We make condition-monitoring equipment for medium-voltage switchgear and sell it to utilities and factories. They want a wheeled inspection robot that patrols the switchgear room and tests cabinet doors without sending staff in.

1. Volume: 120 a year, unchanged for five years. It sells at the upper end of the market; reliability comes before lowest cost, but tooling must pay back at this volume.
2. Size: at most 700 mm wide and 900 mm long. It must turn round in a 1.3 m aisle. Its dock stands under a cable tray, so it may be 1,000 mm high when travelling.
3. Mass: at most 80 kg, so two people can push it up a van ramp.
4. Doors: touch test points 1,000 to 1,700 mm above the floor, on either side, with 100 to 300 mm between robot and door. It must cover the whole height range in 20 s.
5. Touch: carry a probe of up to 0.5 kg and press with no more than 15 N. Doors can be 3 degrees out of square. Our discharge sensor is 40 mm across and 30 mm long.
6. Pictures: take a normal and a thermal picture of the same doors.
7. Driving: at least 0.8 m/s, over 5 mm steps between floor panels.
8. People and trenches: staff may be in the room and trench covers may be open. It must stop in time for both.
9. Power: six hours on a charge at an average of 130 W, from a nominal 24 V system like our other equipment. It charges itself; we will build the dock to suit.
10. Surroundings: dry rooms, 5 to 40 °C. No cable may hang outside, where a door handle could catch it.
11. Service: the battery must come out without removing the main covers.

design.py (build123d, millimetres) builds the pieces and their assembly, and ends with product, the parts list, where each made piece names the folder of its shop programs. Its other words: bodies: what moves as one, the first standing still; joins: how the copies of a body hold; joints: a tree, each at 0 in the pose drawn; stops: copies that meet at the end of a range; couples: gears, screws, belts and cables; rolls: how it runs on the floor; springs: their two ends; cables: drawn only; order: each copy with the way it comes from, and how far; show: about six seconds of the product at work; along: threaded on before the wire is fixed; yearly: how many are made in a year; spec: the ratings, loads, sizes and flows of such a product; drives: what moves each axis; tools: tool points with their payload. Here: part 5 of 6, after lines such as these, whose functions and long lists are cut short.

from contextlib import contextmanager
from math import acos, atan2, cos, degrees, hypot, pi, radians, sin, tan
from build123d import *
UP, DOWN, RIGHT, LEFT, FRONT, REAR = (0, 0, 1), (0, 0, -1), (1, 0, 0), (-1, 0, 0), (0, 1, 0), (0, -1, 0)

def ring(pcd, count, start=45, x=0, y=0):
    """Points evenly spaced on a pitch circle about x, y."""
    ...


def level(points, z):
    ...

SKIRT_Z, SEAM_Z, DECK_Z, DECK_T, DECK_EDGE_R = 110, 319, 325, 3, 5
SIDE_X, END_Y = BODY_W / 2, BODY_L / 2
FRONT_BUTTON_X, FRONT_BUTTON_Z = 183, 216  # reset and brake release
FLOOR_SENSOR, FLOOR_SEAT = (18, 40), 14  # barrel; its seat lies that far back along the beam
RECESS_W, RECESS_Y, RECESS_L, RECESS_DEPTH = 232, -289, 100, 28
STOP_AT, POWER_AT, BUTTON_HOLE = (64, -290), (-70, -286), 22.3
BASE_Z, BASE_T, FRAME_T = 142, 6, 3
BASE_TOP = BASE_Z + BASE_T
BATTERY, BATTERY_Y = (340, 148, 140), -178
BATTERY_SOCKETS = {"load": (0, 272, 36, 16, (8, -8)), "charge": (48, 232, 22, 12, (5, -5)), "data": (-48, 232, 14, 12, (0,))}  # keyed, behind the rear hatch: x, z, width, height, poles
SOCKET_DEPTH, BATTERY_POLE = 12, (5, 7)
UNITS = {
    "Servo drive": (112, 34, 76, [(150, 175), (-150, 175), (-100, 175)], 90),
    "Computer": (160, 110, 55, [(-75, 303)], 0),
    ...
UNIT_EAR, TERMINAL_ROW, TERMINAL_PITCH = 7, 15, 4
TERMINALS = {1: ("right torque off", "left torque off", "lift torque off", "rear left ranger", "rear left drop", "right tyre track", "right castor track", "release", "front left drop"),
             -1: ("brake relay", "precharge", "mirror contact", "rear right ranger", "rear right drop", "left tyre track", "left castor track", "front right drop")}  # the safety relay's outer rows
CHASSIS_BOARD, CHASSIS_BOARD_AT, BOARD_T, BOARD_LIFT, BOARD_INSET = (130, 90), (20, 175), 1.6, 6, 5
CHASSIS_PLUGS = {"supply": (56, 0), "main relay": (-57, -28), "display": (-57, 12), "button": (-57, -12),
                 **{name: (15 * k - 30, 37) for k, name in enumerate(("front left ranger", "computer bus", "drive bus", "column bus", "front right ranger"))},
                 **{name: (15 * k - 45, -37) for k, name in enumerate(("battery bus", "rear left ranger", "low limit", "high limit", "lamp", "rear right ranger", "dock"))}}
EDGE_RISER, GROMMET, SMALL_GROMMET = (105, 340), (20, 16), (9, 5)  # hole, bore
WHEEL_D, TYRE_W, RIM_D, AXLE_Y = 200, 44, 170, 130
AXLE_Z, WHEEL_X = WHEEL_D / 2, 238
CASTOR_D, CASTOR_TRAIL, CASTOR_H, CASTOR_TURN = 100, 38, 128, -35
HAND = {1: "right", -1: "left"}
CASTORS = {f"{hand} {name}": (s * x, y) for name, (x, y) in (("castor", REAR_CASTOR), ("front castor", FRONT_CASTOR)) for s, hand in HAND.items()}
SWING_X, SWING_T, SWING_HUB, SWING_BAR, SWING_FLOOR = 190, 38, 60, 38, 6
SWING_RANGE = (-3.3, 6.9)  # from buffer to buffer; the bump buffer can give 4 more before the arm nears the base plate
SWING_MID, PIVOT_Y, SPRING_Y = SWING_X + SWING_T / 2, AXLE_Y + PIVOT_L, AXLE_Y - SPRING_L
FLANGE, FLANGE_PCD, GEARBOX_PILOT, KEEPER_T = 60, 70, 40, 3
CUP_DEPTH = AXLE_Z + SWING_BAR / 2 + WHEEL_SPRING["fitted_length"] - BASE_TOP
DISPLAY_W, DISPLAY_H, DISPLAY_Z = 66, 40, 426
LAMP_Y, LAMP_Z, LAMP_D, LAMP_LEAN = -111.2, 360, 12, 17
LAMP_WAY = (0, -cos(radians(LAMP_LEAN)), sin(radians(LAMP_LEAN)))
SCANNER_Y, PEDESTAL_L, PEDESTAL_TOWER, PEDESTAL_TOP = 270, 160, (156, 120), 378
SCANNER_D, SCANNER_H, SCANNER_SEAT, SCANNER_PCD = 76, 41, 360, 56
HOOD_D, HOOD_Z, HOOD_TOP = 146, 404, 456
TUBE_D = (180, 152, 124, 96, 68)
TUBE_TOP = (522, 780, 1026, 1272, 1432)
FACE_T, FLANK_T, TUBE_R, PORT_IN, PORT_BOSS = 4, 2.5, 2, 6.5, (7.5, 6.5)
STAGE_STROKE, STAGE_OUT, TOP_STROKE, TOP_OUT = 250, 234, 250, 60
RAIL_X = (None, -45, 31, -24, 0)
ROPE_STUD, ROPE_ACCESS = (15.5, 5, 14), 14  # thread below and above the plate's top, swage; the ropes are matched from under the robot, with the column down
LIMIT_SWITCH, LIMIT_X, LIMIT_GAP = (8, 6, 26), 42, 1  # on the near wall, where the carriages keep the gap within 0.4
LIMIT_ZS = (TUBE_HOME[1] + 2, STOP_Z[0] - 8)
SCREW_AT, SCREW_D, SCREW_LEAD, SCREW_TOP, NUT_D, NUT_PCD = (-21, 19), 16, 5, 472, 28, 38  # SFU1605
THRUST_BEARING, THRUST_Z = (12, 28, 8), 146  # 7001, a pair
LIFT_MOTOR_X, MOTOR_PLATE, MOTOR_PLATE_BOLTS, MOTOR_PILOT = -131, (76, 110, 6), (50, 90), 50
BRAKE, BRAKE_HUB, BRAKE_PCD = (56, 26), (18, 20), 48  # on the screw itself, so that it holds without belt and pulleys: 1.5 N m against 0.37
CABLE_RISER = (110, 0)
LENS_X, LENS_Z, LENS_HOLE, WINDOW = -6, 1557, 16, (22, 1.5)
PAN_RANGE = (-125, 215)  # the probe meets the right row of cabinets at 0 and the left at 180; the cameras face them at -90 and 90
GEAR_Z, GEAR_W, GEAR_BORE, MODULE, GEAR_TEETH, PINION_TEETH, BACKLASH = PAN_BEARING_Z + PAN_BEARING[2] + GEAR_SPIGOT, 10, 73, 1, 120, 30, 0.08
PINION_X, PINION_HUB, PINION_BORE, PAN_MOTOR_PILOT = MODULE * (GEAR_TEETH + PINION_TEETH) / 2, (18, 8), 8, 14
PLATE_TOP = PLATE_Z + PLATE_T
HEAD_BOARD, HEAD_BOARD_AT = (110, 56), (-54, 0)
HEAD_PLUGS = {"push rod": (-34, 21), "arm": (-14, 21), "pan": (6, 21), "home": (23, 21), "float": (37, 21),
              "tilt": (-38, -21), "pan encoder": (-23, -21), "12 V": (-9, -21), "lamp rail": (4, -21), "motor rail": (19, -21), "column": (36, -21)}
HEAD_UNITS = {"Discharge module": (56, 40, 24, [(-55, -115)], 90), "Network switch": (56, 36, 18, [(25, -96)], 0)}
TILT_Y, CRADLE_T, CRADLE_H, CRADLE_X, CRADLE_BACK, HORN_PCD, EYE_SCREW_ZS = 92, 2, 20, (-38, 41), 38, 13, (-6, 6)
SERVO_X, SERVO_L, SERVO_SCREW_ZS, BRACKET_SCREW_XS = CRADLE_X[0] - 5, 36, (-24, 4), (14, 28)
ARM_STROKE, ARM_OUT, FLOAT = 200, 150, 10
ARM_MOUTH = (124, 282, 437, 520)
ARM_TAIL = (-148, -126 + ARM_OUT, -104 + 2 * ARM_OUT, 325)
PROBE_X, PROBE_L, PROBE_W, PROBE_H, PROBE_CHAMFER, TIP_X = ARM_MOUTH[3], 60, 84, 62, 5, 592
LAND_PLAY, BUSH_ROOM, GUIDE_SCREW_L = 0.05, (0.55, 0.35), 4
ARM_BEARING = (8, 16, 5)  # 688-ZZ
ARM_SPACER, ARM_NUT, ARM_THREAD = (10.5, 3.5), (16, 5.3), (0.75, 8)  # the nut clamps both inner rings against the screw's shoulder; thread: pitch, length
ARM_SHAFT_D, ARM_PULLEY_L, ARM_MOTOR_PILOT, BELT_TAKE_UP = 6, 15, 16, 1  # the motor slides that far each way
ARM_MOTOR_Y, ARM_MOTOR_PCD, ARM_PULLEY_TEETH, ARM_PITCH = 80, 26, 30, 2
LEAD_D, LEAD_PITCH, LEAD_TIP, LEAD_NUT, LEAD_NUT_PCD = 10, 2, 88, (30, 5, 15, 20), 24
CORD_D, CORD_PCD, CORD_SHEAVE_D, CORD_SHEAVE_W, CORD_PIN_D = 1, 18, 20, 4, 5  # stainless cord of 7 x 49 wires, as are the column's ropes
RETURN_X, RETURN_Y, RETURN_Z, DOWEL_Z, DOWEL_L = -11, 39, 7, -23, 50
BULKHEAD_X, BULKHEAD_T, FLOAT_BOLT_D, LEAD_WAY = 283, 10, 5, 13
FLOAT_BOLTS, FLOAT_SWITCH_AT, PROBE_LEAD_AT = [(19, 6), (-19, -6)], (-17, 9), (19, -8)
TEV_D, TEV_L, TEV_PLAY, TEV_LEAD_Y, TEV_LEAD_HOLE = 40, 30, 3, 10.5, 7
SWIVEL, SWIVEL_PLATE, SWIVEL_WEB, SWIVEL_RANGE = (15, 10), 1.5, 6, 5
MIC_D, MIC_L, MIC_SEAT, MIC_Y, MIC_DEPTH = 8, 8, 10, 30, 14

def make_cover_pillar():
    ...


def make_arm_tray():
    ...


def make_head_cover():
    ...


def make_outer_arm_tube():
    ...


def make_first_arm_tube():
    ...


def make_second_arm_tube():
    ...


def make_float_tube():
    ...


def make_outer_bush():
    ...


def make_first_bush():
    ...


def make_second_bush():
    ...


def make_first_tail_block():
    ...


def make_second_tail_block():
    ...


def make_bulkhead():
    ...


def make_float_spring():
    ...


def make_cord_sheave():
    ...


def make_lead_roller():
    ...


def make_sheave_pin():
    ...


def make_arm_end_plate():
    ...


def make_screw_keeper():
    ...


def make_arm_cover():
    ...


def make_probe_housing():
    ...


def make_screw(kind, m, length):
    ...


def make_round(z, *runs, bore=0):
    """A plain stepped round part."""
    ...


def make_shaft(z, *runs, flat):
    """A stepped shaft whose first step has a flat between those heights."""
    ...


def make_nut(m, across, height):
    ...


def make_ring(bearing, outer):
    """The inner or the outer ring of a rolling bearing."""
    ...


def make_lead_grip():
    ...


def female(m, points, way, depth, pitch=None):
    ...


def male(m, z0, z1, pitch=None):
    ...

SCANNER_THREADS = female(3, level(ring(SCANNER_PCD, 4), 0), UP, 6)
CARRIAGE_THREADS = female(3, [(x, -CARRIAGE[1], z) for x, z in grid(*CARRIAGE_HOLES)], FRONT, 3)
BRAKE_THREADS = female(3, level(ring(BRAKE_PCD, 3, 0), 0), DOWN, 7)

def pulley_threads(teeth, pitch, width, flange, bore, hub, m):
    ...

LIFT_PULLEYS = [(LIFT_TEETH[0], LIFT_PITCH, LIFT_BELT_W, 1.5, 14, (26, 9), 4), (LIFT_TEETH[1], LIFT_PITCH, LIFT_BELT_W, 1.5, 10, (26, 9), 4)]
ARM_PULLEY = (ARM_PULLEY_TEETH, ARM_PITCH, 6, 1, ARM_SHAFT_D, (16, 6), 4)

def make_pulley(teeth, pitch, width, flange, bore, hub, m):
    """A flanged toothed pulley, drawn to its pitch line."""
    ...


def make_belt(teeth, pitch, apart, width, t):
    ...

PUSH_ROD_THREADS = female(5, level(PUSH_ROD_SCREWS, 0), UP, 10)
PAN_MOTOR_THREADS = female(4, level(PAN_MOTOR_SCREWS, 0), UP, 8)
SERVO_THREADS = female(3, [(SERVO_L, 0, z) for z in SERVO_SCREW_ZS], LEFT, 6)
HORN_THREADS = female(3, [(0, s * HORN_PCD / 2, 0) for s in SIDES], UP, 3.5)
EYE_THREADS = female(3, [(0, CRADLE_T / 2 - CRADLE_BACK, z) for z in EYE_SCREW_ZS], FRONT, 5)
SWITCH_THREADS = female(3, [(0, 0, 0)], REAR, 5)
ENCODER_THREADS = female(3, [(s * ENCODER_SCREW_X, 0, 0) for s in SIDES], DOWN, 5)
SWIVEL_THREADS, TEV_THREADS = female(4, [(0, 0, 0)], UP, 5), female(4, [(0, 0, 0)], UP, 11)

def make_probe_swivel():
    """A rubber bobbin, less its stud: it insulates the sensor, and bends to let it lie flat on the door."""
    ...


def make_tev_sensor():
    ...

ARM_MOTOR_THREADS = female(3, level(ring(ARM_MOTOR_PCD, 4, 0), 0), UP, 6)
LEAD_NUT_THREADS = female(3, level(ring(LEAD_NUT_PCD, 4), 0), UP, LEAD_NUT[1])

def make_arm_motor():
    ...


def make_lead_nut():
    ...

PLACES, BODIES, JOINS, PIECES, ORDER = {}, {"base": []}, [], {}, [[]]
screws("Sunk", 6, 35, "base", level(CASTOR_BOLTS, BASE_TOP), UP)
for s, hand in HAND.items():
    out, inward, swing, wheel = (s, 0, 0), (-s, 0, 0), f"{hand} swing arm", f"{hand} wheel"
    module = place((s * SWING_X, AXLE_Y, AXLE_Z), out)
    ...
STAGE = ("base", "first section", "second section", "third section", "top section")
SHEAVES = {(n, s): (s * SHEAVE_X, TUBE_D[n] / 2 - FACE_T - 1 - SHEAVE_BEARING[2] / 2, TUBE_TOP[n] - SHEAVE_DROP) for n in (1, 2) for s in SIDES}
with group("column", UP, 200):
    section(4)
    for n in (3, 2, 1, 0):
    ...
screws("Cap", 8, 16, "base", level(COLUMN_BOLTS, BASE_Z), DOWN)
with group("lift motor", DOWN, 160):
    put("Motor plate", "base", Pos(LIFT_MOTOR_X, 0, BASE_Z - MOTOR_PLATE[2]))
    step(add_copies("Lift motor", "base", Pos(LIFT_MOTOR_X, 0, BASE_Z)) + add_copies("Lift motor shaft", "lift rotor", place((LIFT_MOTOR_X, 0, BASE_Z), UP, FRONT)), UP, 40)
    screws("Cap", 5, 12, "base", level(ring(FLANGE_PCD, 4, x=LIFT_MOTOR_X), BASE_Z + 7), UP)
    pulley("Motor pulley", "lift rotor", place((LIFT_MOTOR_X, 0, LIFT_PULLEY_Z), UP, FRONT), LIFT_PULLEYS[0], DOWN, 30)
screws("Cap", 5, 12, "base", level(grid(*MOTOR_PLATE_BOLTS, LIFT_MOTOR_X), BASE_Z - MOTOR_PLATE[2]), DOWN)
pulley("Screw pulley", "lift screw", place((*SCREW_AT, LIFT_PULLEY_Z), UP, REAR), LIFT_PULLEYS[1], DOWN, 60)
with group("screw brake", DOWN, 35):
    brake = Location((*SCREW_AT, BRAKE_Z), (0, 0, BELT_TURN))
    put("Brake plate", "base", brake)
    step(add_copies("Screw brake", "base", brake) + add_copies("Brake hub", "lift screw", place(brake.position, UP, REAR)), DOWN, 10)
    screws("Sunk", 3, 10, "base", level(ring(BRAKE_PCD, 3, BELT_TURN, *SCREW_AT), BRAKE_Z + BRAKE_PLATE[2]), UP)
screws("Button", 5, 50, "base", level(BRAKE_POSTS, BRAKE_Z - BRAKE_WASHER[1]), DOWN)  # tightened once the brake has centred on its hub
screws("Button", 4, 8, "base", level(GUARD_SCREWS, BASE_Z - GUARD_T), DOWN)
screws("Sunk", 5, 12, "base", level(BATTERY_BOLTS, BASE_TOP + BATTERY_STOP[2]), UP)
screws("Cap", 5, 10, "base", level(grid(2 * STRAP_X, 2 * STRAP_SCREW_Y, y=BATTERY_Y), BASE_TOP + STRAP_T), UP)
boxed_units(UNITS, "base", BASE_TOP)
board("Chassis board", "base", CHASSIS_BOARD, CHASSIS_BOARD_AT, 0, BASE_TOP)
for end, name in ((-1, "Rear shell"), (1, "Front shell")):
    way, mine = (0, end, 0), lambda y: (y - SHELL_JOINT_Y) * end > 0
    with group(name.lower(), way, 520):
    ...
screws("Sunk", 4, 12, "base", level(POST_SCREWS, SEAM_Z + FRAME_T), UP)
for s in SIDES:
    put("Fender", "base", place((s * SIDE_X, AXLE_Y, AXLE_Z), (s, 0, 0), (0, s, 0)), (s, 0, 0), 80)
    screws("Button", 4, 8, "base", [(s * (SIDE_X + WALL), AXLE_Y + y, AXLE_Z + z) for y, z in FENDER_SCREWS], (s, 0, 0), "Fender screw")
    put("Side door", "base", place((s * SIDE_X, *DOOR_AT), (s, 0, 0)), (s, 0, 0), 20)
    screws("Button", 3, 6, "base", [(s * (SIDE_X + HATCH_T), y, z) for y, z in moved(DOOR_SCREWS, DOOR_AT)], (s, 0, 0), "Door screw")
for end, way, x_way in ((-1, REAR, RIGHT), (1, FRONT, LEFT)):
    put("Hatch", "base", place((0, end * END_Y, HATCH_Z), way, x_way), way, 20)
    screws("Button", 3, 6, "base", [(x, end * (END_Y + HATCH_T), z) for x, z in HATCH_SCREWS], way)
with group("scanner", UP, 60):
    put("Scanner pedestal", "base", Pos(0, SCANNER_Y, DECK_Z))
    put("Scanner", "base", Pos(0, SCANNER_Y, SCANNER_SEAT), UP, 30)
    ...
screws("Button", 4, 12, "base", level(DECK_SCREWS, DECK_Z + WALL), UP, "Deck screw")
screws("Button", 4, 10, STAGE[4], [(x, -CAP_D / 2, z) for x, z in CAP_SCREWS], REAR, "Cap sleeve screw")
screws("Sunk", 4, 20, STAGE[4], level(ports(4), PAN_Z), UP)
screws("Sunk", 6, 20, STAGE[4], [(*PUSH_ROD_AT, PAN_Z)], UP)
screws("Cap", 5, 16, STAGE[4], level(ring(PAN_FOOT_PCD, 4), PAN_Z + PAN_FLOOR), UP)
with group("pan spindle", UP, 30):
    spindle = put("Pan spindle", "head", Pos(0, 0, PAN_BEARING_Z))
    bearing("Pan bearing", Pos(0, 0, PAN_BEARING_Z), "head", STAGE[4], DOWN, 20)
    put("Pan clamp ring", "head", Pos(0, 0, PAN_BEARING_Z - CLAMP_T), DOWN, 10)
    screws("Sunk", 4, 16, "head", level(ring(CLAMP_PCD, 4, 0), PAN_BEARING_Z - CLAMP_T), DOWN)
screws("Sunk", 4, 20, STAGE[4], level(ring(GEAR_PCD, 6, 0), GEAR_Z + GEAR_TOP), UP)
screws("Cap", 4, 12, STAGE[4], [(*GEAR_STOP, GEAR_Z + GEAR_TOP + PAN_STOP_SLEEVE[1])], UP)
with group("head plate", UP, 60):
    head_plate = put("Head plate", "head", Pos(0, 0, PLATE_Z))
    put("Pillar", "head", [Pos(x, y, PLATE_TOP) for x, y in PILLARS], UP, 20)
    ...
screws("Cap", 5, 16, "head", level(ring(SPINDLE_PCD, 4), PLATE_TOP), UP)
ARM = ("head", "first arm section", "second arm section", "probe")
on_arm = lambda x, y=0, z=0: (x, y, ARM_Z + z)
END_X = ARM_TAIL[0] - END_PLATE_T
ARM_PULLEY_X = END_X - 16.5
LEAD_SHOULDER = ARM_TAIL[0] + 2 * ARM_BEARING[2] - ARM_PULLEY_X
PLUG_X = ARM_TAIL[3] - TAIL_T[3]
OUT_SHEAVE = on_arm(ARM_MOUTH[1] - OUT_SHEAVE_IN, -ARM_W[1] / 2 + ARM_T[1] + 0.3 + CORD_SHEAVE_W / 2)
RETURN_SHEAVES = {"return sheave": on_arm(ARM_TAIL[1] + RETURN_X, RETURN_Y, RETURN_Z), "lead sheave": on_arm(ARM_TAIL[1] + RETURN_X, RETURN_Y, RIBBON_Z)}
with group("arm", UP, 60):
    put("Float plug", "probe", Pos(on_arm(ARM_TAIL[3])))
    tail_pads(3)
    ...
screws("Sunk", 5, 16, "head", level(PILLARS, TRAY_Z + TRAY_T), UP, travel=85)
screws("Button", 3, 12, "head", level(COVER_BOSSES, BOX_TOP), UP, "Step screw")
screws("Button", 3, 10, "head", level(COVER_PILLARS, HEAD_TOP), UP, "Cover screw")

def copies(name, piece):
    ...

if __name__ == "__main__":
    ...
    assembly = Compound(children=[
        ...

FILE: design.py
        *copies("Guide screw", make_screw("Set", 4, GUIDE_SCREW_L)),  # Guide screw
        *copies("Float magnet", make_round(-6, (3, 6), (6, 4.5))),  # Float magnet
        *copies("Float tube", make_float_tube()),  # Float tube
        *copies("Sunk screw M3x10", make_screw("Sunk", 3, 10)),  # Sunk screw M3x10
        *copies("Float spring", make_float_spring()),  # Float spring
        *copies("Bulkhead", make_bulkhead()),  # Bulkhead
        *copies("Float switch", make_round(-4, (8, 4), (6, 18))),  # Float switch
        *copies("Float bolt", make_round(-41, (4, 7), (FLOAT_BOLT_D, 34), (9, 4))),  # Float bolt
        *copies("Second arm tube", make_second_arm_tube()),  # Second arm tube
        *copies("Second tail block", make_second_tail_block()),  # Second tail block
        *copies("Lead grip", make_lead_grip()),  # Lead grip
        *copies("Cord ferrule", make_round(0, (4, 3), bore=CORD_D)),  # Cord ferrule
        *copies("First arm tube", make_first_arm_tube()),  # First arm tube
        *copies("Cord sheave", make_cord_sheave()),  # Cord sheave
        *copies("Sheave pin", make_sheave_pin()),  # Sheave pin
        *copies("First tail block", make_first_tail_block()),  # First tail block
        *copies("Lead roller", make_lead_roller()),  # Lead roller
        *copies("Sheave dowel", make_round(0, (CORD_PIN_D, DOWEL_L))),  # Sheave dowel
        *copies("Lead nut", make_lead_nut()),  # Lead nut
        *copies("Lead screw", make_shaft(0, (ARM_SHAFT_D, ARM_PULLEY_L), (ARM_BEARING[0], LEAD_SHOULDER - ARM_PULLEY_L), (LEAD_D, LEAD_TIP - ARM_PULLEY_X - LEAD_SHOULDER), flat=(0, ARM_PULLEY_L - 0.5))),  # Lead screw
        *copies("Sunk screw M3x20", make_screw("Sunk", 3, 20)),  # Sunk screw M3x20
        *copies("Arm tray", make_arm_tray()),  # Arm tray
        *copies("Cover pillar", make_cover_pillar()),  # Cover pillar
        *copies("Outer arm tube", make_outer_arm_tube()),  # Outer arm tube
        *copies("Sunk screw M4x8", make_screw("Sunk", 4, 8)),  # Sunk screw M4x8
        *copies("Arm stop screw", make_screw("Set", 4, 12)),  # Arm stop screw
        *copies("Arm end plate", make_arm_end_plate()),  # Arm end plate
        *copies("Screw bearing inner ring", make_ring(ARM_BEARING, False)),  # Screw bearing inner ring
        *copies("Screw bearing outer ring", make_ring(ARM_BEARING, True)),  # Screw bearing outer ring
        *copies("Screw keeper", make_screw_keeper()),  # Screw keeper
        *copies("Bearing spacer", make_round(0, ARM_SPACER, bore=ARM_BEARING[0] + 0.1)),  # Bearing spacer
        *copies("Lead screw lock nut", make_round(0, (12, 1), (ARM_NUT[0], ARM_NUT[1] - 1), bore=ARM_BEARING[0])),  # Lead screw lock nut
        *copies("Arm motor", make_arm_motor()),  # Arm motor
        *copies("Arm motor shaft", make_shaft(ARM_PULLEY_X - ARM_TAIL[0], (ARM_SHAFT_D, 44.5), flat=(-25, -9))),  # Arm motor shaft
        *copies("Washer M3", make_round(0, (7, 0.5), bore=3.2)),  # Washer M3
        *copies("Button screw M3x12", make_screw("Button", 3, 12)),  # Button screw M3x12
        *copies("Sunk screw M3x12", make_screw("Sunk", 3, 12)),  # Sunk screw M3x12
        *copies("Cord terminal", make_round(-18, (4, 7), (3, 19))),  # Cord terminal
        *copies("Nut M3", make_nut(3, 5.5, 2.4)),  # Nut M3
        *copies("Arm pulley", make_pulley(*ARM_PULLEY)),  # Arm pulley
        *copies("Arm belt", make_belt([ARM_PULLEY_TEETH] * 2, ARM_PITCH, ARM_MOTOR_Y, 6, 0.8)),  # Arm belt
        *copies("Arm cover", make_arm_cover()),  # Arm cover
        *copies("Button screw M3x8", make_screw("Button", 3, 8)),  # Button screw M3x8
        *copies("Outer bush", make_outer_bush()),  # Outer bush
        *copies("Mouth screw", make_screw("Sunk", 3, 8)),  # Mouth screw
        *copies("First bush", make_first_bush()),  # First bush
        *copies("Second bush", make_second_bush()),  # Second bush
        *copies("Probe housing", make_probe_housing()),  # Probe housing
        *copies("Ultrasound sleeve", make_round(0, (MIC_SEAT + 0.4, MIC_L), bore=MIC_D)),  # Ultrasound sleeve
        *copies("Ultrasound sensor", make_round(0, (MIC_D, MIC_L))),  # Ultrasound sensor
        *copies("Probe swivel", make_probe_swivel()),  # Probe swivel
        *copies("Swivel stud", make_round(-SWIVEL_PLATE, (SWIVEL[0], SWIVEL_PLATE), (4, 10))),  # Swivel stud
        *copies("TEV sensor", make_tev_sensor()),  # TEV sensor
        *copies("Button screw M5x25", make_screw("Button", 5, 25)),  # Button screw M5x25
        *copies("Head cover", make_head_cover()),  # Head cover
        *copies("Step screw", make_screw("Button", 3, 12)),  # Step screw
    ])

WHITE, WHITE_ABS, BLACK = "#eef0f4 paint", "#eef0f4 plastic", "#16171c anodised"  # powder; moulded in colour; black anodising


def made(name, material, finish):
    PIECES[name] = {"folder": name.lower().replace(" ", "_"), "material": material, "finish": finish}


def bought(name, what, finish=None, grams=None, threads=None, material=None):
    facts = {"bought": what, "finish": finish, "grams": grams, "threads": threads, "material": material}
    PIECES[name] = {key: value for key, value in facts.items() if value}


made("Base plate", "aluminium 6061-T6", "aluminium")
made("Post", "aluminium 6061-T6", "aluminium")
made("Top frame", "aluminium 6061-T6", "aluminium")
made("Battery strap", "aluminium 5052-H32", "aluminium")
made("Chassis board", "FR4", "green plastic")
made("Head board", "FR4", "green plastic")
made("Rear shell", "aluminium 5052-H32", WHITE)
made("Front shell", "aluminium 5052-H32", WHITE)
made("Hatch", "aluminium 5052-H32", WHITE)
made("Seam strip", "rubber EPDM", "black rubber")
made("Long skirt rail", "aluminium 6063-T6", WHITE)
made("Short skirt rail", "aluminium 6063-T6", WHITE)
made("Deck", "ABS", WHITE_ABS)
made("Plinth", "ABS", WHITE_ABS)
made("Plinth bezel", "PA12", "black plastic")
made("Scanner pedestal", "ABS", WHITE_ABS)
made("Scanner hood", "ABS", WHITE_ABS)
made("Hood pillar", "aluminium 6061-T6", "aluminium")
made("Fender", "ABS", WHITE_ABS)
made("Hub cap", "ABS", "black plastic")
made("Charging block", "acetal (POM)", "black plastic")
made("Charging contact", "copper", "nickel")
made("Swing arm", "aluminium 6061-T6", "aluminium")
made("Pivot fork", "aluminium 6061-T6", "aluminium")
made("Pivot bush", "phosphor bronze", "bronze")
made("Bearing keeper", "aluminium 6061-T6", "aluminium")
made("Axle", "steel C45", "blackened steel")
made("Wheel hub", "aluminium 6061-T6", BLACK)
made("Spring cup", "aluminium 6061-T6", "aluminium")
made("Wheel spring", "spring steel", "steel")
made("Castor spacer", "aluminium 6061-T6", "aluminium")
made("Fixed section", "aluminium 6063-T6", BLACK)
made("First section", "aluminium 6063-T6", BLACK)
made("Second section", "aluminium 6063-T6", BLACK)
made("Third section", "aluminium 6063-T6", BLACK)
made("Top section", "aluminium 6063-T6", BLACK)
made("Fixed collar", "acetal (POM)", "black plastic")
made("First collar", "acetal (POM)", "black plastic")
made("Second collar", "acetal (POM)", "black plastic")
made("Third collar", "acetal (POM)", "black plastic")
made("First foot", "aluminium 6061-T6", "aluminium")
made("Second foot", "aluminium 6061-T6", "aluminium")
made("Third foot", "aluminium 6061-T6", "aluminium")
made("Column base", "aluminium 6061-T6", "aluminium")
made("Thrust housing", "steel C45", "blackened steel")
made("Thrust cover", "aluminium 6061-T6", "aluminium")
made("Motor plate", "aluminium 6061-T6", "aluminium")
made("Belt guard", "aluminium 5052-H32", "aluminium")
made("Rope sheave", "aluminium 6061-T6", "aluminium")
made("Stop block", "aluminium 6061-T6", "aluminium")
made("Cap sleeve", "aluminium 6063-T6", BLACK)
made("Cap plate", "aluminium 6061-T6", BLACK)
made("Pan housing", "aluminium 6061-T6", "aluminium")
made("Pan spindle", "aluminium 6061-T6", "aluminium")
made("Pan clamp ring", "aluminium 6061-T6", "aluminium")
made("Pan gear", "aluminium 7075-T6", "aluminium")
made("Pan pinion", "steel C45", "blackened steel")
made("Head plate", "aluminium 6061-T6", "aluminium")
made("Pillar", "aluminium 6061-T6", "aluminium")
made("Arm tray", "aluminium 6061-T6", "aluminium")
made("Camera cradle", "aluminium 5052-H32", "aluminium")
made("Servo bracket", "aluminium 5052-H32", "aluminium")
made("Head tub", "ABS", WHITE_ABS)
made("Head cover", "ABS", WHITE_ABS)
made("Cover pillar", "aluminium 6061-T6", "aluminium")
made("Outer arm tube", "aluminium 6063-T6", BLACK)
made("First arm tube", "aluminium 6063-T6", BLACK)
made("Second arm tube", "aluminium 6063-T6", BLACK)
made("Float tube", "aluminium 6063-T6", BLACK)
made("Outer bush", "acetal (POM)", "black plastic")
made("First bush", "acetal (POM)", "black plastic")
made("Second bush", "acetal (POM)", "black plastic")
made("First tail block", "acetal (POM)", "black plastic")
made("Second tail block", "acetal (POM)", "black plastic")
made("Float plug", "acetal (POM)", "black plastic")
made("Bulkhead", "acetal (POM)", "black plastic")
made("Float spring", "stainless steel 304", "steel")
made("Cord sheave", "acetal (POM)", "white plastic")
made("Sheave pin", "stainless steel 303", "steel")
made("Arm end plate", "aluminium 6061-T6", "aluminium")
made("Screw keeper", "aluminium 6061-T6", "aluminium")
made("Arm cover", "ABS", "black plastic")
made("Probe housing", "acetal (POM)", "black plastic")
made("Side door", "aluminium 5052-H32", WHITE)
made("Coil sleeve", "aluminium 6063-T6", "aluminium")
made("Coil guide", "acetal (POM)", "white plastic")
made("Brake plate", "aluminium 6061-T6", "aluminium")
made("Camera bracket", "aluminium 5052-H32", "aluminium")
made("Lead roller", "acetal (POM)", "white plastic")
made("Battery stop", "aluminium 6061-T6", "aluminium")
made("Sensor holder", "PA12", "black plastic")
made("Sleeve seat", "aluminium 6061-T6", "aluminium")
made("Slide pad", "acetal (POM)", "white plastic")

bought("Swing buffer", "rubber buffer 20 x 15 with M6 stud", "black rubber", 11, male(6, 0, -BASE_T), material="rubber")
bought("Bump buffer", "rubber buffer 25 x 10 with M6 stud", "black rubber", 14, male(6, 0, -BASE_T), material="rubber")
bought("Fork dowel", "ISO2338 5x16")
bought("Wheel bearing inner ring", "BEARING 6204")
bought("Wheel bearing outer ring", "BEARING 6204")
bought("Axle circlip", "circlip DIN 471 20 x 1.2", "blackened steel", 2)
bought("Gearbox key", "parallel key DIN 6885 A 5x5x20", "steel", 4)
bought("Wheel key", "parallel key DIN 6885 A 6x6x18", "steel", 5)
bought("Wheel motor", "brushless servo gear motor 24 V 150 W, 30:1 planetary, with encoder and brake", "dark grey paint", 2300, female(5, level(ring(FLANGE_PCD, 4), 0), DOWN, 10))
bought("Wheel motor output", "brushless servo gear motor 24 V 150 W, 30:1 planetary, with encoder and brake", "steel", 130)
bought("Pivot pin", "ISO2338 12x60")
bought("Grommet", "rubber cable grommet for a hole of 20", "black rubber", 1.5, material="rubber")
bought("Small grommet", "rubber cable grommet for a hole of 9", "black rubber", 0.5, material="rubber")
bought("Cable grip", "split rubber strain relief for three cables in a hole of 37", "black rubber", 11, material="rubber")
bought("Cable entry", "split rubber strain relief for four cables in a hole of 26", "black rubber", 6, material="rubber")
bought("Cable bush", "nylon cable bush 20 x 26 x 18 with flange", "black plastic", 5, material="PA6")
bought("Lead grip", "split rubber strain relief for a flat cable in a hole of 8", "black rubber", 0.3, material="rubber")
bought("Grease plug", "rubber blanking plug for a hole of 6", "black rubber", 0.3, material="rubber")
bought("Stop sleeve", "steel spacer 4.3 x 7 x 4", "zinc steel", 0.8)
bought("Tyre", "polyurethane press-on tyre 200 x 44 for a rim of 170", "black rubber", 480, material="TPU")
bought("Wheel washer", "shaft end washer 8.4 x 30 x 3", "zinc steel", 15)
bought("Castor plate", "swivel castor 100 mm, 70 kg", "blackened steel", 220)
bought("Castor fork", "swivel castor 100 mm, 70 kg", "blackened steel", 260)
bought("Castor wheel", "swivel castor 100 mm, 70 kg", "black rubber", 220)
bought("Castor nut", "ISO7040 M6")
bought("Drop sensor", "photoelectric drop sensor M12, 24 V 0.4 W", "black plastic", 20, male(12, 0, -28, 1))
bought("Drop sensor nut", "sensor nut M12x1", "steel", 4, female(12, [(0, 0, 0)], UP, 4, 1))
bought("Floor sensor", "time-of-flight distance sensor M18, 24 V 0.7 W, to 1 m in 10 ms, with window output and test input", "black plastic", 35, male(18, 0, -FLOOR_SENSOR[1], 1))
bought("Floor sensor nut", "sensor nut M18x1", "steel", 7, female(18, [(0, 0, 0)], UP, 4, 1))
bought("Rail", "linear guide MGN9H, 350 long", "blackened steel", 133)
bought("Carriage", "linear guide MGN9H, 350 long", "steel", 26, CARRIAGE_THREADS)
bought("Limit switch", "flat inductive limit switch 24 V, 2 mm on all metals", "black plastic", 5, SWITCH_THREADS)
bought("Sheave washer", "shim ring 5 x 7.5 x 1", "steel", 0.2)
bought("Sheave bearing inner ring", "BEARING 695")
bought("Sheave bearing outer ring", "BEARING 695")
bought("Sheave nut", "ISO4035 M5")

bought("Push rod case", "electric cylinder (linear actuator) 24 V 40 W, 300 N, 250 stroke, self-locking, with Hall encoder and end switches", "aluminium", 620, PUSH_ROD_THREADS)
bought("Push rod", "electric cylinder (linear actuator) 24 V 40 W, 300 N, 250 stroke, self-locking, with Hall encoder and end switches", "steel", 180, female(6, [(0, 0, 0)], DOWN, 14))
bought("Rope ferrule", "swaged end stop for 2 mm wire rope", "copper", 1)
bought("Nut M4", "ISO4032 M4")
bought("Nut M3", "ISO4032 M3")
bought("Rope terminal", "swaged stud terminal M4 with hexagon socket for 2 mm wire rope", "steel", 4, male(4, ROPE_STUD[1], -ROPE_STUD[0]))
bought("Ball nut", "ball screw SFU1605 with machined end", "steel", 190)
bought("Ball screw", "ball screw SFU1605 with machined end", "steel", 497, male(12, 0, -9, 1))
bought("Thrust bearing inner ring", "angular contact ball bearing 7001", "steel", 7)
bought("Thrust bearing outer ring", "angular contact ball bearing 7001", "steel", 14)
bought("Lift buffer", "rubber buffer 12 x 8 with M4 stud", "black rubber", 3, male(4, 0, -8), material="rubber")
bought("Lock nut", "self-locking bearing nut M12x1", "blackened steel", 13, female(12, [(0, 0, 0)], UP, 8, 1))
bought("Clamp washer", "thick washer DIN 7349 4.3 x 12 x 1.6", "zinc steel", 1.2)
bought("Lift motor", "servo motor 24 V 200 W, 60 flange, with absolute encoder and brake", "dark grey paint", 1400)
bought("Lift motor shaft", "servo motor 24 V 200 W, 60 flange, with absolute encoder and brake", "steel", 80)
bought("Motor pulley", "toothed pulley HTD 5M, 20 teeth", "aluminium", 35, pulley_threads(*LIFT_PULLEYS[0]))
bought("Screw pulley", "toothed pulley HTD 5M, 40 teeth", "aluminium", 120, pulley_threads(*LIFT_PULLEYS[1]))
bought("Lift belt", "toothed belt HTD 375-5M-9", "black rubber", 14, material="rubber")
bought("Screw brake", "spring-applied brake 24 V 7 W, 1.5 N m", "zinc steel", 340, BRAKE_THREADS)
bought("Brake hub", "spring-applied brake 24 V 7 W, 1.5 N m", "steel", 28)
bought("Brake spacer", "aluminium spacer 5.3 x 15 x 35", "aluminium", 15)
bought("Brake washer", "aluminium spacer washer 5.3 x 15 x 5", "aluminium", 2)
bought("Battery", "LiFePO4 battery 25.6 V 40 Ah with protection board, thermistor, fused touch-proof sockets and CAN charge gauge", "#24508c plastic", 9000)
bought("Servo drive", "servo drive 24 V 10 A, 30 A peak, CAN, with brake output and two-channel safe torque off", "dark grey paint", 260)
bought("Computer", "fanless computer 12 V 35 W", "aluminium", 1100)
bought("Router", "Wi-Fi and mobile router 12 V 6 W", "dark grey paint", 220)
bought("Safety relay", "configurable two-channel safety relay 24 V 3 W, 24 inputs, with monitored reset, feedback loop, speed monitor and CAN", "#e0c020 plastic", 240)
bought("Contactor", "DC contactor 50 A, 150 A for 10 s, with mirror contact, coil 24 V 3 W", "grey plastic", 260)
bought("Fuse block", "six-way fuse block with separate inputs and negative bus, 32 V 60 A", "black plastic", 130)
bought("Charge guard", "blocking diode with 15 A fuse and fused sense terminal, 32 V", "black plastic", 40)
bought("Battery pad", "self-adhesive EPDM foam pad 138 x 32 x 6", "black rubber", 4, material="foam")
bought("Converter", "DC converter 24 V to 12 V 100 W", "aluminium", 240)
bought("Breaker", "DC circuit breaker and isolator 40 A", "white plastic", 180)
bought("Main relay", "power relay 50 A, fused coil 24 V 2 W", "black plastic", 70)
bought("Brake release", "brake release unit 24 V 1 A with its own buffer battery", "grey plastic", 260)
bought("Brake relay", "two-channel safety contact block 24 V 2 W, four force-guided NO paths of 8 A, with feedback contact", "#e0c020 plastic", 150)
bought("Precharge unit", "precharge relay with 10 ohm resistor, coil 24 V 0.5 W", "black plastic", 50)
bought("Contact sleeve", "brass spacer 4.3 x 8 x 6", "brass", 1.8)
bought("Cable lug", "tinned copper cable lug M4 for 4 mm2", "nickel", 2)
bought("Spring washer", "conical spring washer DIN 6796 M4", "zinc steel", 0.4)
bought("Board spacer", "nylon spacer 3.2 x 6 x 6", "white plastic", 0.2, material="PA6")
bought("Thermal pad", "soft self-adhesive silicone thermal pad 60 x 14 x 7, insulating, squeezed to 6", "grey plastic", 17, material="rubber")  # 3 W/(m K)
bought("Clinch nut M4", "CLINCH M4")
bought("Clinch nut M3", "CLINCH M3")
bought("Ranger", "ultrasonic ranger M30, 24 V 0.5 W, lobe 120 by 40 degrees, with distance output and two protective-field outputs", "black plastic", 60, male(30, 0, -42, 1.5))
bought("Ranger transducer", "ultrasonic ranger M30, 24 V 0.5 W, lobe 120 by 40 degrees, with distance output and two protective-field outputs", "aluminium", 5)
bought("Ranger nut", "ring nut M30x1.5", "black plastic", 4, female(30, [(0, 0, 0)], UP, 5, 1.5))
bought("Safety edge", "safety edge 30 x 22, two NC channels, 24 V", "black rubber", 220, material="rubber")
bought("Tapping screw", "TAPPING 2.9x13", "blackened steel")
bought("Stop button", "emergency stop button 22 mm, two NC contacts, 24 V", "black plastic", 45, male(22, 0, -14, 1))
bought("Stop button head", "emergency stop button 22 mm, two NC contacts, 24 V", "#a01820 plastic", 12)
bought("Button nut", "ring nut M22x1", "black plastic", 2, female(22, [(0, 0, 0)], UP, 5, 1))
bought("Power button", "lit push button 22 mm, 24 V", "steel", 30, male(22, 0, -14, 1))
bought("Power button lens", "lit push button 22 mm, 24 V", "#20e090 plastic", 1)
bought("Reset button", "push button 22 mm, blue, 24 V", "#2050a0 plastic", 25, male(22, 0, -14, 1))
bought("Release button", "guarded spring-return push button 22 mm, black, one NO and two NC contacts, 24 V", "black plastic", 35, male(22, 0, -14, 1))
bought("Antenna socket", "bulkhead N socket", "nickel", 35, male(16, 0, -12, 1.058) + male(16, 3, 15, 1.058))
bought("Socket nut", "socket nut 5/8-24", "nickel", 2.5, female(16, [(0, 0, 0)], UP, 3, 1.058))
bought("Status lamp", "panel LED lamp 12 mm, 24 V 0.3 W", "#70f0b8 plastic", 4)
bought("Display", "status display 5 V 0.3 W", "#305848 plastic", 25)
bought("Display screen", "status display 5 V 0.3 W", "#10e080 plastic", 4)
bought("Scanner", "laser scanner 360 degrees, 25 m, with two protective-field outputs, 12 V 4 W", "black plastic", 190, SCANNER_THREADS)
bought("Gas sensor", "SF6, ozone, temperature and humidity sensor 12 V 1 W", "grey plastic", 60)
bought("Antenna plug", "fibreglass antenna 2.4 and 5 GHz with N plug", "steel", 45, female(16, [(0, 0, 0)], UP, 13, 1.058))
bought("Antenna", "fibreglass antenna 2.4 and 5 GHz with N plug", "#85838a plastic", 70)
bought("Pan bearing inner ring", "crossed roller bearing RB5013", "steel", 90)
bought("Pan bearing outer ring", "crossed roller bearing RB5013", "steel", 180)
bought("Encoder ring", "absolute magnetic encoder ring 114 x 100", "dark grey plastic", 20)
bought("Encoder head", "absolute magnetic encoder read head 5 V, SSI", "black plastic", 6, ENCODER_THREADS)
bought("Pan motor", "worm gear motor 24 V 30 W, 60:1, with encoder", "zinc steel", 380, PAN_MOTOR_THREADS)
bought("Pan motor shaft", "worm gear motor 24 V 30 W, 60:1, with encoder", "steel", 25)
bought("Tilt servo", "bus servo 12 V 6 W, 3 N m", "black plastic", 55, SERVO_THREADS)
bought("Servo horn", "bus servo 12 V 6 W, 3 N m", "aluminium", 4, HORN_THREADS)
bought("Camera", "network camera 4 MP with lens, 12 V 3 W", "black plastic", 70, EYE_THREADS)
bought("Discharge module", "partial discharge acquisition module 12 V 3 W", "aluminium", 110)
bought("Network switch", "Ethernet switch, five ports with passive PoE, 12 V 2 W", "dark grey paint", 60)
bought("Float switch", "Hall switch M6, 24 V, two NC outputs, 6.5 mm from its magnet", "steel", 6, male(6, 0, 18))
bought("Float magnet", "pot magnet 6 x 4.5 with M3 stud", "nickel", 1.3, male(3, 0, -6))
bought("Cord terminal", "swaged stud terminal M3 for 1 mm cord", "steel", 1.6, male(3, 8, -11))
bought("Float bolt", "shoulder screw 5 x 34, M4", "blackened steel", 8, male(4, -34, -41))
bought("Cord ferrule", "swaged end stop for 1 mm cord", "copper", 0.3)
bought("Sheave dowel", "ISO2338 5x50")
bought("Guide screw", "self-locking thrust screw M4x4 with acetal pad and thread-locking patch", "steel", 0.2, male(4, 0, -GUIDE_SCREW_L))
bought("Pad shim", "shim ring DIN 988 4 x 8 x 0.5", "steel", 0.15)
bought("Washer M3", "ISO7089 M3")
bought("Bearing spacer", "steel spacer 8.1 x 10.5 x 3.5", "steel", 1)
bought("Lead screw lock nut", "self-locking bearing nut M8x0.75", "blackened steel", 5, female(8, [(0, 0, 0)], UP, ARM_NUT[1], ARM_THREAD[0]))
bought("Lead nut", "lead screw Tr10x2 with machined end and flange nut", "bronze", 35, LEAD_NUT_THREADS)
bought("Lead screw", "lead screw Tr10x2 with machined end and flange nut", "steel", 121, male(8, ARM_PULLEY_L, ARM_PULLEY_L + ARM_THREAD[1], ARM_THREAD[0]))
bought("Screw bearing inner ring", "BEARING 688")
bought("Screw bearing outer ring", "BEARING 688")
bought("Arm motor", "planetary gear motor 24 V 30 W, 10:1, with encoder", "zinc steel", 268, ARM_MOTOR_THREADS)
bought("Arm motor shaft", "planetary gear motor 24 V 30 W, 10:1, with encoder", "steel", 10)
bought("Arm pulley", "toothed pulley GT2, 30 teeth", "aluminium", 9, pulley_threads(*ARM_PULLEY))
bought("Arm belt", "toothed belt GT2 220-6", "black rubber", 2, material="rubber")
bought("Ultrasound sensor", "ultrasonic microphone 40 kHz in a silicone sleeve", "aluminium", 2)
bought("Ultrasound sleeve", "ultrasonic microphone 40 kHz in a silicone sleeve", "black rubber", 0.3, material="silicone")
bought("TEV sensor", "TEV sensor 3 to 100 MHz", "dark grey plastic", 70, TEV_THREADS)
bought("Probe swivel", "rubber bobbin 15 x 10, M4 stud and M4 nut, 45 Shore", "black rubber", 3, SWIVEL_THREADS, material="rubber")
bought("Swivel stud", "rubber bobbin 15 x 10, M4 stud and M4 nut, 45 Shore", "zinc steel", 3, male(4, 0, 10))
bought("Thermal camera", "thermal camera 384 x 288, 12 V 2 W", "dark grey paint", 75, EYE_THREADS)
bought("Work lamp", "LED lamp 12 V 2 W", "aluminium", 25, EYE_THREADS)
bought("Lens window", "coated glass window 22 x 1.5", "#202838 glass", 1.5, material="glass")
bought("Camera window", "coated glass window 28 x 54 x 1.5", "#202838 glass", 6, material="glass")
bought("Thermal window", "coated germanium window 28 x 54 x 1.5", "#383040 glass", 12, material="glass")
bought("Lamp window", "glass window 16 x 54 x 1.5", "clear", 3, material="glass")
for name, finish in (("Deck screw", WHITE), ("Head screw", WHITE), ("Cover screw", WHITE), ("Step screw", WHITE), ("Shell screw", WHITE), ("Fender screw", WHITE), ("Door screw", WHITE),
                     ("Rail screw", "zinc steel"), ("Mouth screw", "zinc steel"), ("Cap sleeve screw", "zinc steel")):
    PIECES[name]["finish"] = finish


def hinge(name, on, moves, at, axis, **more):
    return {"name": name, "type": "hinge", "on": on, "moves": moves, "at": list(at), "axis": list(axis), **more}


def slide(name, on, moves, at, axis, travel, **more):
    return {"name": name, "type": "slide", "on": on, "moves": moves, "at": list(at), "axis": list(axis), "range": list(travel), **more}


JOINTS, COUPLES, STOPS, SPRINGS = [], [], [], []
for k, (s, hand) in enumerate(HAND.items(), 1):
    JOINTS += [hinge(f"{hand} swing", "base", f"{hand} swing arm", (s * SWING_MID, PIVOT_Y, AXLE_Z), RIGHT, range=list(SWING_RANGE), holds_by="load"),
               hinge(f"{hand} wheel", f"{hand} swing arm", f"{hand} wheel", (s * WHEEL_X, AXLE_Y, AXLE_Z), RIGHT)]
    STOPS += [{"joint": f"{hand} swing", "at": at, "between": [f"Swing arm-{k}", f"{buffer}-{k}"]} for at, buffer in zip(SWING_RANGE, ("Bump buffer", "Swing buffer"))]
    seat = AXLE_Z + SWING_BAR / 2
    SPRINGS.append({"copy": f"Wheel spring-{k}", "from": [f"{hand} swing arm", [s * SWING_MID, SPRING_Y, seat]], "to": ["base", [s * SWING_MID, SPRING_Y, BASE_TOP + CUP_DEPTH]]})
for name, at in CASTORS.items():
    swivel = Location((*at, CASTOR_D / 2), (0, 0, CASTOR_TURN))
    JOINTS += [hinge(name, "base", name, (*at, CASTOR_H), UP),
               hinge(f"{name} wheel", name, f"{name} wheel", (swivel * Pos(0, -CASTOR_TRAIL)).position, swivel.x_axis.direction)]
STAGE_RANGE, ARM_RANGE = (-STAGE_OUT, STAGE_STROKE - STAGE_OUT), (-ARM_OUT, ARM_STROKE - ARM_OUT)
LIFTS = (None, "lift", "second lift", "third lift", "top lift")
JOINTS += [slide(LIFTS[n], STAGE[n - 1], STAGE[n], (RAIL_X[n], -TUBE_D[n] / 2, TUBE_TOP[n - 1] - 40), UP, STAGE_RANGE if n < 4 else (-TOP_OUT, TOP_STROKE - TOP_OUT)) for n in (1, 2, 3, 4)]
JOINTS += [hinge(f"{STAGE[n]} {HAND[s]} sheave", STAGE[n], f"{STAGE[n]} {HAND[s]} sheave", at, FRONT) for (n, s), at in SHEAVES.items()]
JOINTS += [hinge("lift screw", "base", "lift screw", (*SCREW_AT, THRUST_Z), UP),
           hinge("lift rotor", "base", "lift rotor", (LIFT_MOTOR_X, 0, BASE_Z), UP),
           hinge("pan", STAGE[4], "head", (0, 0, GEAR_Z), UP, range=list(PAN_RANGE)),
           hinge("pan pinion", "head", "pan pinion", (PINION_X, 0, GEAR_Z), UP),
           hinge("tilt", "head", "camera", (SERVO_X, TILT_Y, LENS_Z), RIGHT, range=[-30, 30]),
           slide("arm", "head", ARM[1], on_arm(ARM_MOUTH[0]), RIGHT, ARM_RANGE),
           slide("second arm", ARM[1], ARM[2], on_arm(ARM_MOUTH[1]), RIGHT, ARM_RANGE),
           slide("float", ARM[2], "probe", on_arm(ARM_MOUTH[2]), RIGHT, (-FLOAT, 0)),
           {"name": "swivel", "type": "ball", "on": "probe", "moves": "sensor", "at": on_arm(TIP_X - TEV_L - SWIVEL[1] / 2), "axis": RIGHT,
            "range": {"tilt": [-SWIVEL_RANGE, SWIVEL_RANGE], "lean": [-SWIVEL_RANGE, SWIVEL_RANGE], "turn": [-1, 1]}, "holds_by": ["Probe swivel-1", "Swivel stud-1"]},  # the rubber springs back to the middle
           hinge("arm screw", "head", "arm screw", on_arm(END_X), RIGHT),
           hinge("arm rotor", "head", "arm rotor", on_arm(END_X, ARM_MOTOR_Y), RIGHT),
           hinge("out sheave", ARM[1], "out sheave", OUT_SHEAVE, FRONT),
           *[hinge(name, ARM[1], name, at, UP) for name, at in RETURN_SHEAVES.items()]]
COUPLES += [{"follows": "lift screw", "drive": "lift", "ratio": -360 / SCREW_LEAD, "between": ["Ball screw-1", "Ball nut-1"], "unit": True},
            {"follows": "lift rotor", "drive": "lift screw", "between": ["Motor pulley-1", "Screw pulley-1"], "belt": "Lift belt-1"},
            {"follows": "second lift", "drive": "lift", "ratio": 1, "cable": True},  # the ropes raise, and weight lowers
            {"follows": "third lift", "drive": "second lift", "ratio": 1, "cable": True},
            {"follows": "pan pinion", "drive": "pan", "ratio": GEAR_TEETH / PINION_TEETH, "between": ["Pan pinion-1", "Pan gear-1"]},
            {"follows": "arm screw", "drive": "arm", "ratio": -360 / LEAD_PITCH, "between": ["Lead screw-1", "Lead nut-1"], "unit": True},
            {"follows": "arm rotor", "drive": "arm screw", "between": ["Arm pulley-2", "Arm pulley-1"], "belt": "Arm belt-1"},
            {"follows": "second arm", "drive": "arm", "ratio": 1, "cable": True}]
STOPS += [{"joint": "lift", "at": STAGE_RANGE[0], "between": ["First foot-1", "Lift buffer-1"]},
          {"joint": "lift", "at": STAGE_RANGE[1], "between": ["First foot-1", "Stop block-3"]},
          {"joint": "top lift", "at": -TOP_OUT, "between": ["Push rod-1", "Push rod case-1"]},
          {"joint": "top lift", "at": TOP_STROKE - TOP_OUT, "between": ["Push rod-1", "Push rod case-1"]},
          {"joint": "arm", "at": ARM_RANGE[0], "between": ["First tail block-1", "Arm end plate-1"]},
          {"joint": "arm", "at": ARM_RANGE[1], "between": ["First tail block-1", "Arm stop screw-1"]},
          {"joint": "float", "at": 0, "between": ["Float bolt-1", "Bulkhead-1"]},
          {"joint": "float", "at": -FLOAT, "between": ["Float plug-1", "Bulkhead-1"]}]
SPRINGS += [{"copy": f"Float spring-{k}", "from": [ARM[2], on_arm(BULKHEAD_X + BULKHEAD_T, y, z)], "to": ["probe", on_arm(PLUG_X, y, z)]} for k, (y, z) in enumerate(FLOAT_BOLTS, 1)]


def cable(d, finish, *way):
    """A cable along a way of points, with corners bent to over three diameters; a name among them is the body of those that follow."""
    body, corners = "base", []
    for item in way:
        if isinstance(item, str):
            body = item
        else:
            corners.append((body, Vector(item)))
    runs = [b - a for (_, a), (_, b) in zip(corners, corners[1:])]
    through = [(*corners[0], runs[0])]
    for (body, point), before, after in zip(corners[1:], runs, runs[1:]):
        lead = 3.2 * d * tan(radians(before.get_angle(after)) / 2)
        through += [(body, point - before.normalized() * lead, before), (body, point + after.normalized() * lead, after)] if lead > 0.01 else [(body, point, after)]
    through.append((*corners[-1], runs[-1]))
    return {"d": d, "finish": finish, "through": [[body, list(point), list(run.normalized())] for body, point, run in through]}


def over(start, end, z, *via):
    """The way up from one socket, across at height z, and down into another."""
    return [start, *level([start[:2], *via, end[:2]], z), end]


def coiled(at, d, zs, turns, body):
    """The points of an upright coil; body gives the body for a height."""
    rise = (zs[1] - zs[0]) / (2 * pi * turns)
    return [[body(zs[0] + rise * a), [at[0] + d / 2 * cos(a), at[1] + d / 2 * sin(a), zs[0] + rise * a], list(Vector(-d / 2 * sin(a), d / 2 * cos(a), rise).normalized())]
            for a in (k * pi / 2 for k in range(round(4 * turns) + 1))]


def spliced(first, coil, last):
    return {**first, "through": first["through"] + coil + last["through"]}


def round_sheave(d, finish, start, body, middle, radius, out, across, *end):
    """A rope from start, half round a sheave (it arrives along out, on the side across), and on through the ends."""
    middle, out, across = Vector(middle), Vector(out), Vector(across)
    through = [[name, list(point), list(out)] for name, point in start]
    through += [[body, list(middle + offset * radius), list(run)] for offset, run in ((across, out), (out, -across), (-across, -out))]
    return {"d": d, "finish": finish, "through": through + [[name, list(point), list(-out)] for name, point in end]}


def socket(name, k=0, copy=0, aside=0, along=0):
    length, _, height, places, turn = (UNITS | HEAD_UNITS)[name]
    return tuple((Location((*places[copy], BASE_TOP if name in UNITS else PLATE_TOP), (0, 0, turn)) * Pos(k * length / 3.5 + along, aside, height + 3)).position)


def terminal(name):
    """A terminal in the safety relay's outer rows."""
    row = 1 if name in TERMINALS[1] else -1
    k, pole = divmod(TERMINALS[row].index(name), 3)
    return socket("Safety relay", k - 1, aside=row * TERMINAL_ROW, along=(pole - 1) * TERMINAL_PITCH)


def from_battery(name, pole=0):
    """The way from a pole out of one of the battery's sockets."""
    x, z, *_, poles = BATTERY_SOCKETS[name]
    return [(x + poles[pole], BATTERY_Y - BATTERY[1] / 2 + y, z) for y in (SOCKET_DEPTH - BATTERY_POLE[1], -22)]


def plug(name):
    """The middle of a connector on either board."""
    at, z, turn, plugs = (CHASSIS_BOARD_AT, BASE_TOP, 0, CHASSIS_PLUGS) if name in CHASSIS_PLUGS else (HEAD_BOARD_AT, PLATE_TOP, 90, HEAD_PLUGS)
    return tuple((Location((*at, z + BOARD_LIFT + BOARD_T), (0, 0, turn)) * Pos(*plugs[name])).position)

# Rails and what they feed
# 25.6 V battery (29.2 V when full), 40 A: breaker, main relay, fuse block; charged from the two contacts through a 15 A fuse, a diode that keeps them dead, and its protection board.
#   Its gauge counts the charge, and reports that with current, cell voltages and temperature by CAN. A sense lead from ahead of the diode shows that the contacts have met the dock.
#   The robot goes home at 30 %, docks again if it finds no voltage or no charging current, and leaves when the gauge reads full.
#   The power button pulls the main relay in, and the chassis board holds it until a long press has shut the computer down; then nothing draws current.
# 24 V motor rail, 40 A: fuse block, contactor, then three servo drives (30 A peak each) and, through the brake relay, a 7.5 A fuse and a pair of 1 mm2 up the column, the head board's bridges (6.6 A in all).
#   The precharge unit fills the drives' capacitors at 3 A at most before the contactor closes. All returns go to the fuse block's negative bus.
#   Each servo drive feeds its motor by one cable, and reads its encoder by another. Head board: pan, arm and push rod motors with their encoders.
#   Each drive's brake output goes through the brake relay: on to the lift motor's and the screw's brake, or through the brake release to the wheels' brakes.
#   The lift's drive drops both of its brakes at rest, and when its motor loses a third of the load: a broken belt, a slack rope.
# 24 V logic rail, 7 A: fuse block to chassis board, safety relay, converter and brake release; from the chassis board through a 2 A fuse up the column to the head board.
#   Chassis board: four rangers, two lift switches, supply and dock voltage, power button, main relay, status lamp, display (5 V), CAN with the battery's gauge.
#   Safety relay: four floor sensors, four drop sensors, and the coils of contactor, precharge unit and brake relay.
#   Head board: pan encoder (5 V), arm home switch, float switch; 12 V, 2 A for tilt servo, three cameras, lamp, network switch and discharge module.
#   The float switch opens two channels, as a broken core does: one tells the controller, the other blocks the arm's outward drive by itself.
# 12 V, 8 A: converter to computer, router, scanner and gas sensor.
# Stop circuit: stop button, release button, scanner field, safety edge and the rear rangers' field, two NC channels each, and the floor and drop sensors, to the safety relay.
#   It takes the drives' torque off on two channels, and opens the brake relay, which cuts all four brakes and the head's motors. The contactor follows 0.1 s later, without load.
#   Its mirror contact and the brake relay's feedback must close before the next start. After either button the relay waits for the reset button. The tilt servo, shut in the head, stays on.
#   Forward: a stop from 1 m/s takes 350. The field reaches 600 ahead and covers the wheels' tracks; the floor sensors trip on a drop of 30, 495 before the castors.
#   Where the field is muted, the relay allows 0.1 m/s, which stops in 15, within the edge's depth. It lets the robot back off from a pressed edge or a drop at that speed.
#   In reverse and in turns on the spot it allows 0.1 m/s, the drop sensors watch the corners, and the rear field reaches 300; its two lobes meet 106 behind the shell.
#   That field is muted only for the last 300 to the dock, after it was clear up to there; the robot then runs at 0.05 m/s, and the drives push with 80 N at most.
# Brake release: only while its button is held, it frees both wheels from a buffer battery, so that a dead robot can be pushed. Held or stuck, the button keeps the stop circuit open.
RED, DARK, GREY, BLUE, ORANGE = "#b02018 plastic", "black rubber", "grey plastic", "#2050a0 plastic", "#d06a10 plastic"
LANE_X = 205
HIGH_LANE = SEAM_Z - 6  # over the way by which the battery leaves through the left door
BUTTON_Z, MOTOR_TOP, BUTTON_BACK = DECK_Z - RECESS_DEPTH, BASE_Z + 139, END_Y - 32
CABLES = [
    cable(5, RED, *over(socket("Breaker", aside=2.5), socket("Main relay", -1), 269)),
    cable(5, RED, *over(socket("Main relay"), socket("Fuse block", -1, aside=2.5), 277, (LANE_X - 15, -265), (LANE_X - 15, -110))),
    cable(5, DARK, *over(socket("Breaker", aside=-2.5), socket("Fuse block", -1, aside=-2.5), 269, (LANE_X - 20, -322), (LANE_X - 15, -110))),
    cable(3, GREY, *over(socket("Main relay", 1), plug("main relay"), 261, (LANE_X - 15, -265), (LANE_X - 15, 104), (-10, 104))),
    *[cable(3, ORANGE, (x, BUTTON_BACK, FRONT_BUTTON_Z), *over((x, y, FRONT_BUTTON_Z), end, z, *via)) for x, y, end, z, via in (
        (FRONT_BUTTON_X, 305, socket("Safety relay", 0, aside=-3), 260, []), (4 - FRONT_BUTTON_X, 320, terminal("release"), 270, []), (-4 - FRONT_BUTTON_X, 240, socket("Brake release", 1), 260, [(90, 240)]))],
    cable(3, ORANGE, *over((4, SCANNER_Y - 15, SCANNER_SEAT), socket("Safety relay", 0, aside=3), 280)),
    cable(4, GREY, *over(socket("Safety relay", -1, aside=3), socket("Servo drive", 1, 0, -3), 262)),
    cable(3, DARK, *over(socket("Fuse block", 1, aside=-1), socket("Brake release", -1), 226)),
    *[cable(3, ORANGE, *over(terminal(f"{name} torque off"), socket("Servo drive", 1, k, along=7), 264 + 4 * k)) for k, name in enumerate(("right", "left", "lift"))],
    *[cable(3, ORANGE, *over(socket("Servo drive", -1, k, along=7), socket("Brake relay", -1, along=4 * k - 4), 262 + 4 * k)) for k in range(3)],
    cable(3, ORANGE, *over(terminal("brake relay"), socket("Brake relay", 1, along=4), 260)),
    cable(3, ORANGE, *over(terminal("precharge"), socket("Precharge unit", -1), 272, (LANE_X - 28, 250), (LANE_X - 28, 0))),
    cable(3, ORANGE, *over(terminal("mirror contact"), socket("Contactor", -1, aside=3.5), 281, (LANE_X + 6, 270), (LANE_X + 6, 0))),
    *[cable(3, RED, *over(socket("Contactor", k, aside=-3.5), socket("Precharge unit", k), 222 + 4 * k)) for k in (0, 1)],
    cable(4, ORANGE, *over(socket("Brake relay", along=4), socket("Brake release", along=5), 242)),
    cable(3, ORANGE, *over(socket("Brake relay"), (LIFT_MOTOR_X + 12, 0, MOTOR_TOP), 296, (150, 118), (-90, 118))),
    cable(3, ORANGE, *over(socket("Brake relay", along=-4), (CABLE_RISER[0] - 6, CABLE_RISER[1], 90), 276, (CABLE_RISER[0] - 6, 112)),
          (SCREW_AT[0] + 60, SCREW_AT[1], 90), (SCREW_AT[0] + BRAKE[0] / 2, SCREW_AT[1], 90)),
    cable(6, RED, *over(socket("Fuse block", 1), socket("Contactor", 1), 240)),
    cable(5, DARK, *over(socket("Fuse block"), socket("Converter", 1), 288, (110, 108), (-LANE_X, 108))),
    cable(4, DARK, *over(socket("Fuse block", 1, aside=3), plug("supply"), 245, (110, 100))),
    cable(4, DARK, *over(socket("Fuse block", 0, aside=-3), socket("Safety relay", -1), 268, (185, 120), (185, 230))),
    cable(4, ORANGE, *over(socket("Safety relay"), socket("Contactor", -1), 276, (LANE_X + 10, 305), (LANE_X + 10, 0))),
    cable(4, ORANGE, (*STOP_AT, BUTTON_Z - 42), (*STOP_AT, 235), (LANE_X + 14, STOP_AT[1], 235), (LANE_X + 14, -230, 296), (LANE_X + 14, 240, 296),
          *over((LANE_X + 14, 300, 268), socket("Safety relay", 1), 268)[1:]),
    cable(4, ORANGE, (0, END_Y, SKIRT_Z + 22), (0, EDGE_RISER[1], SKIRT_Z + 22), (*EDGE_RISER, SKIRT_Z + 18), (*EDGE_RISER, 270), (*socket("Safety relay", 1, aside=3)[:2], 270), socket("Safety relay", 1, aside=3)),
    cable(4, DARK, *over(socket("Converter"), socket("Computer", -1), 262, (-LANE_X + 15, 250))),
    cable(4, DARK, *over(socket("Converter", -1), socket("Router", -1), 270, (-LANE_X - 10, 0), (-LANE_X - 10, 248), (0, 248))),
    cable(5, BLUE, *over(socket("Computer", 1), socket("Router"), 235)),
    cable(4, GREY, *over(socket("Computer"), plug("computer bus"), 240)),
    cable(4, GREY, *over(plug("drive bus"), socket("Servo drive", 1, 0), 252)),
    cable(4, GREY, *over(socket("Servo drive", 1, 0, 3), socket("Servo drive", 1, 2, 3), 258)),
    cable(4, GREY, *over(socket("Servo drive", 1, 2), socket("Servo drive", 1, 1), 250)),
    *[cable(6, RED, *over(socket("Contactor"), socket("Servo drive", 0, k), 290 + 7 * k, (LANE_X - 10, 140), *[(0, 140)] * (k > 0))) for k in range(3)],
    *[cable(5, DARK, *over(socket("Fuse block", aside=2.5), socket("Servo drive", 0, k, 2.5), 283 + 7 * k, (120, 128), *[(0, 128)] * (k > 0))) for k in range(3)],
    cable(6, ORANGE, *over(socket("Servo drive", -1, 2), (LIFT_MOTOR_X, 10, MOTOR_TOP), 304)),
    cable(4, GREY, *over(socket("Servo drive", -1, 2, 3), (LIFT_MOTOR_X, -10, MOTOR_TOP), 312)),
    cable(3, GREY, (*POWER_AT, BUTTON_Z - 32), (*POWER_AT, 245), *over((-LANE_X + 15, POWER_AT[1], 245), plug("button"), HIGH_LANE, (-LANE_X + 15, 105), (-70, 105))),
    cable(3, GREY, (0, -96, DISPLAY_Z - 17), (0, -96, 385), (20, -96, 365), (20, -96, 306), (-85, -106, 306), (-85, 60, 306), (*plug("display")[:2], 280), plug("display")),
    cable(3, GREY, tuple(Vector(0, LAMP_Y, LAMP_Z) - Vector(LAMP_WAY) * 10), (0, -94, LAMP_Z - 12), (0, -95, 300), (85, -104, 300), (85, 100, 300), (*plug("lamp")[:2], 270), plug("lamp")),
    *[cable(3, GREY, (LIMIT_X, FACE_T - TUBE_D[0] / 2, z + 9), *over((LIMIT_X, -96, z + 9), plug(name), lane, (76, -96), (76, 108)))
      for name, z, lane in zip(("low limit", "high limit"), LIMIT_ZS, (215, 220))],
    cable(3, GREY, from_battery("data")[0], *over(from_battery("data")[1], plug("battery bus"), 256, (LANE_X - 20, -266), (LANE_X - 20, 110), (-10, 110))),
    cable(3, GREY, *over(socket("Charge guard"), plug("dock"), 222, (LANE_X - 25, -282), (LANE_X - 25, 104))),
    cable(5, BLUE, (0, SCANNER_Y - 15, SCANNER_SEAT), (0, SCANNER_Y - 15, 250), (*socket("Computer", 1, aside=3)[:2], 250), socket("Computer", 1, aside=3)),
    cable(3, GREY, (0, SCANNER_Y - 22, HOOD_TOP - 16), (0, SCANNER_Y - 49, HOOD_TOP - 16), (0, SCANNER_Y - 49, 260), (*socket("Computer", 0, aside=3)[:2], 260), socket("Computer", 0, aside=3)),
]
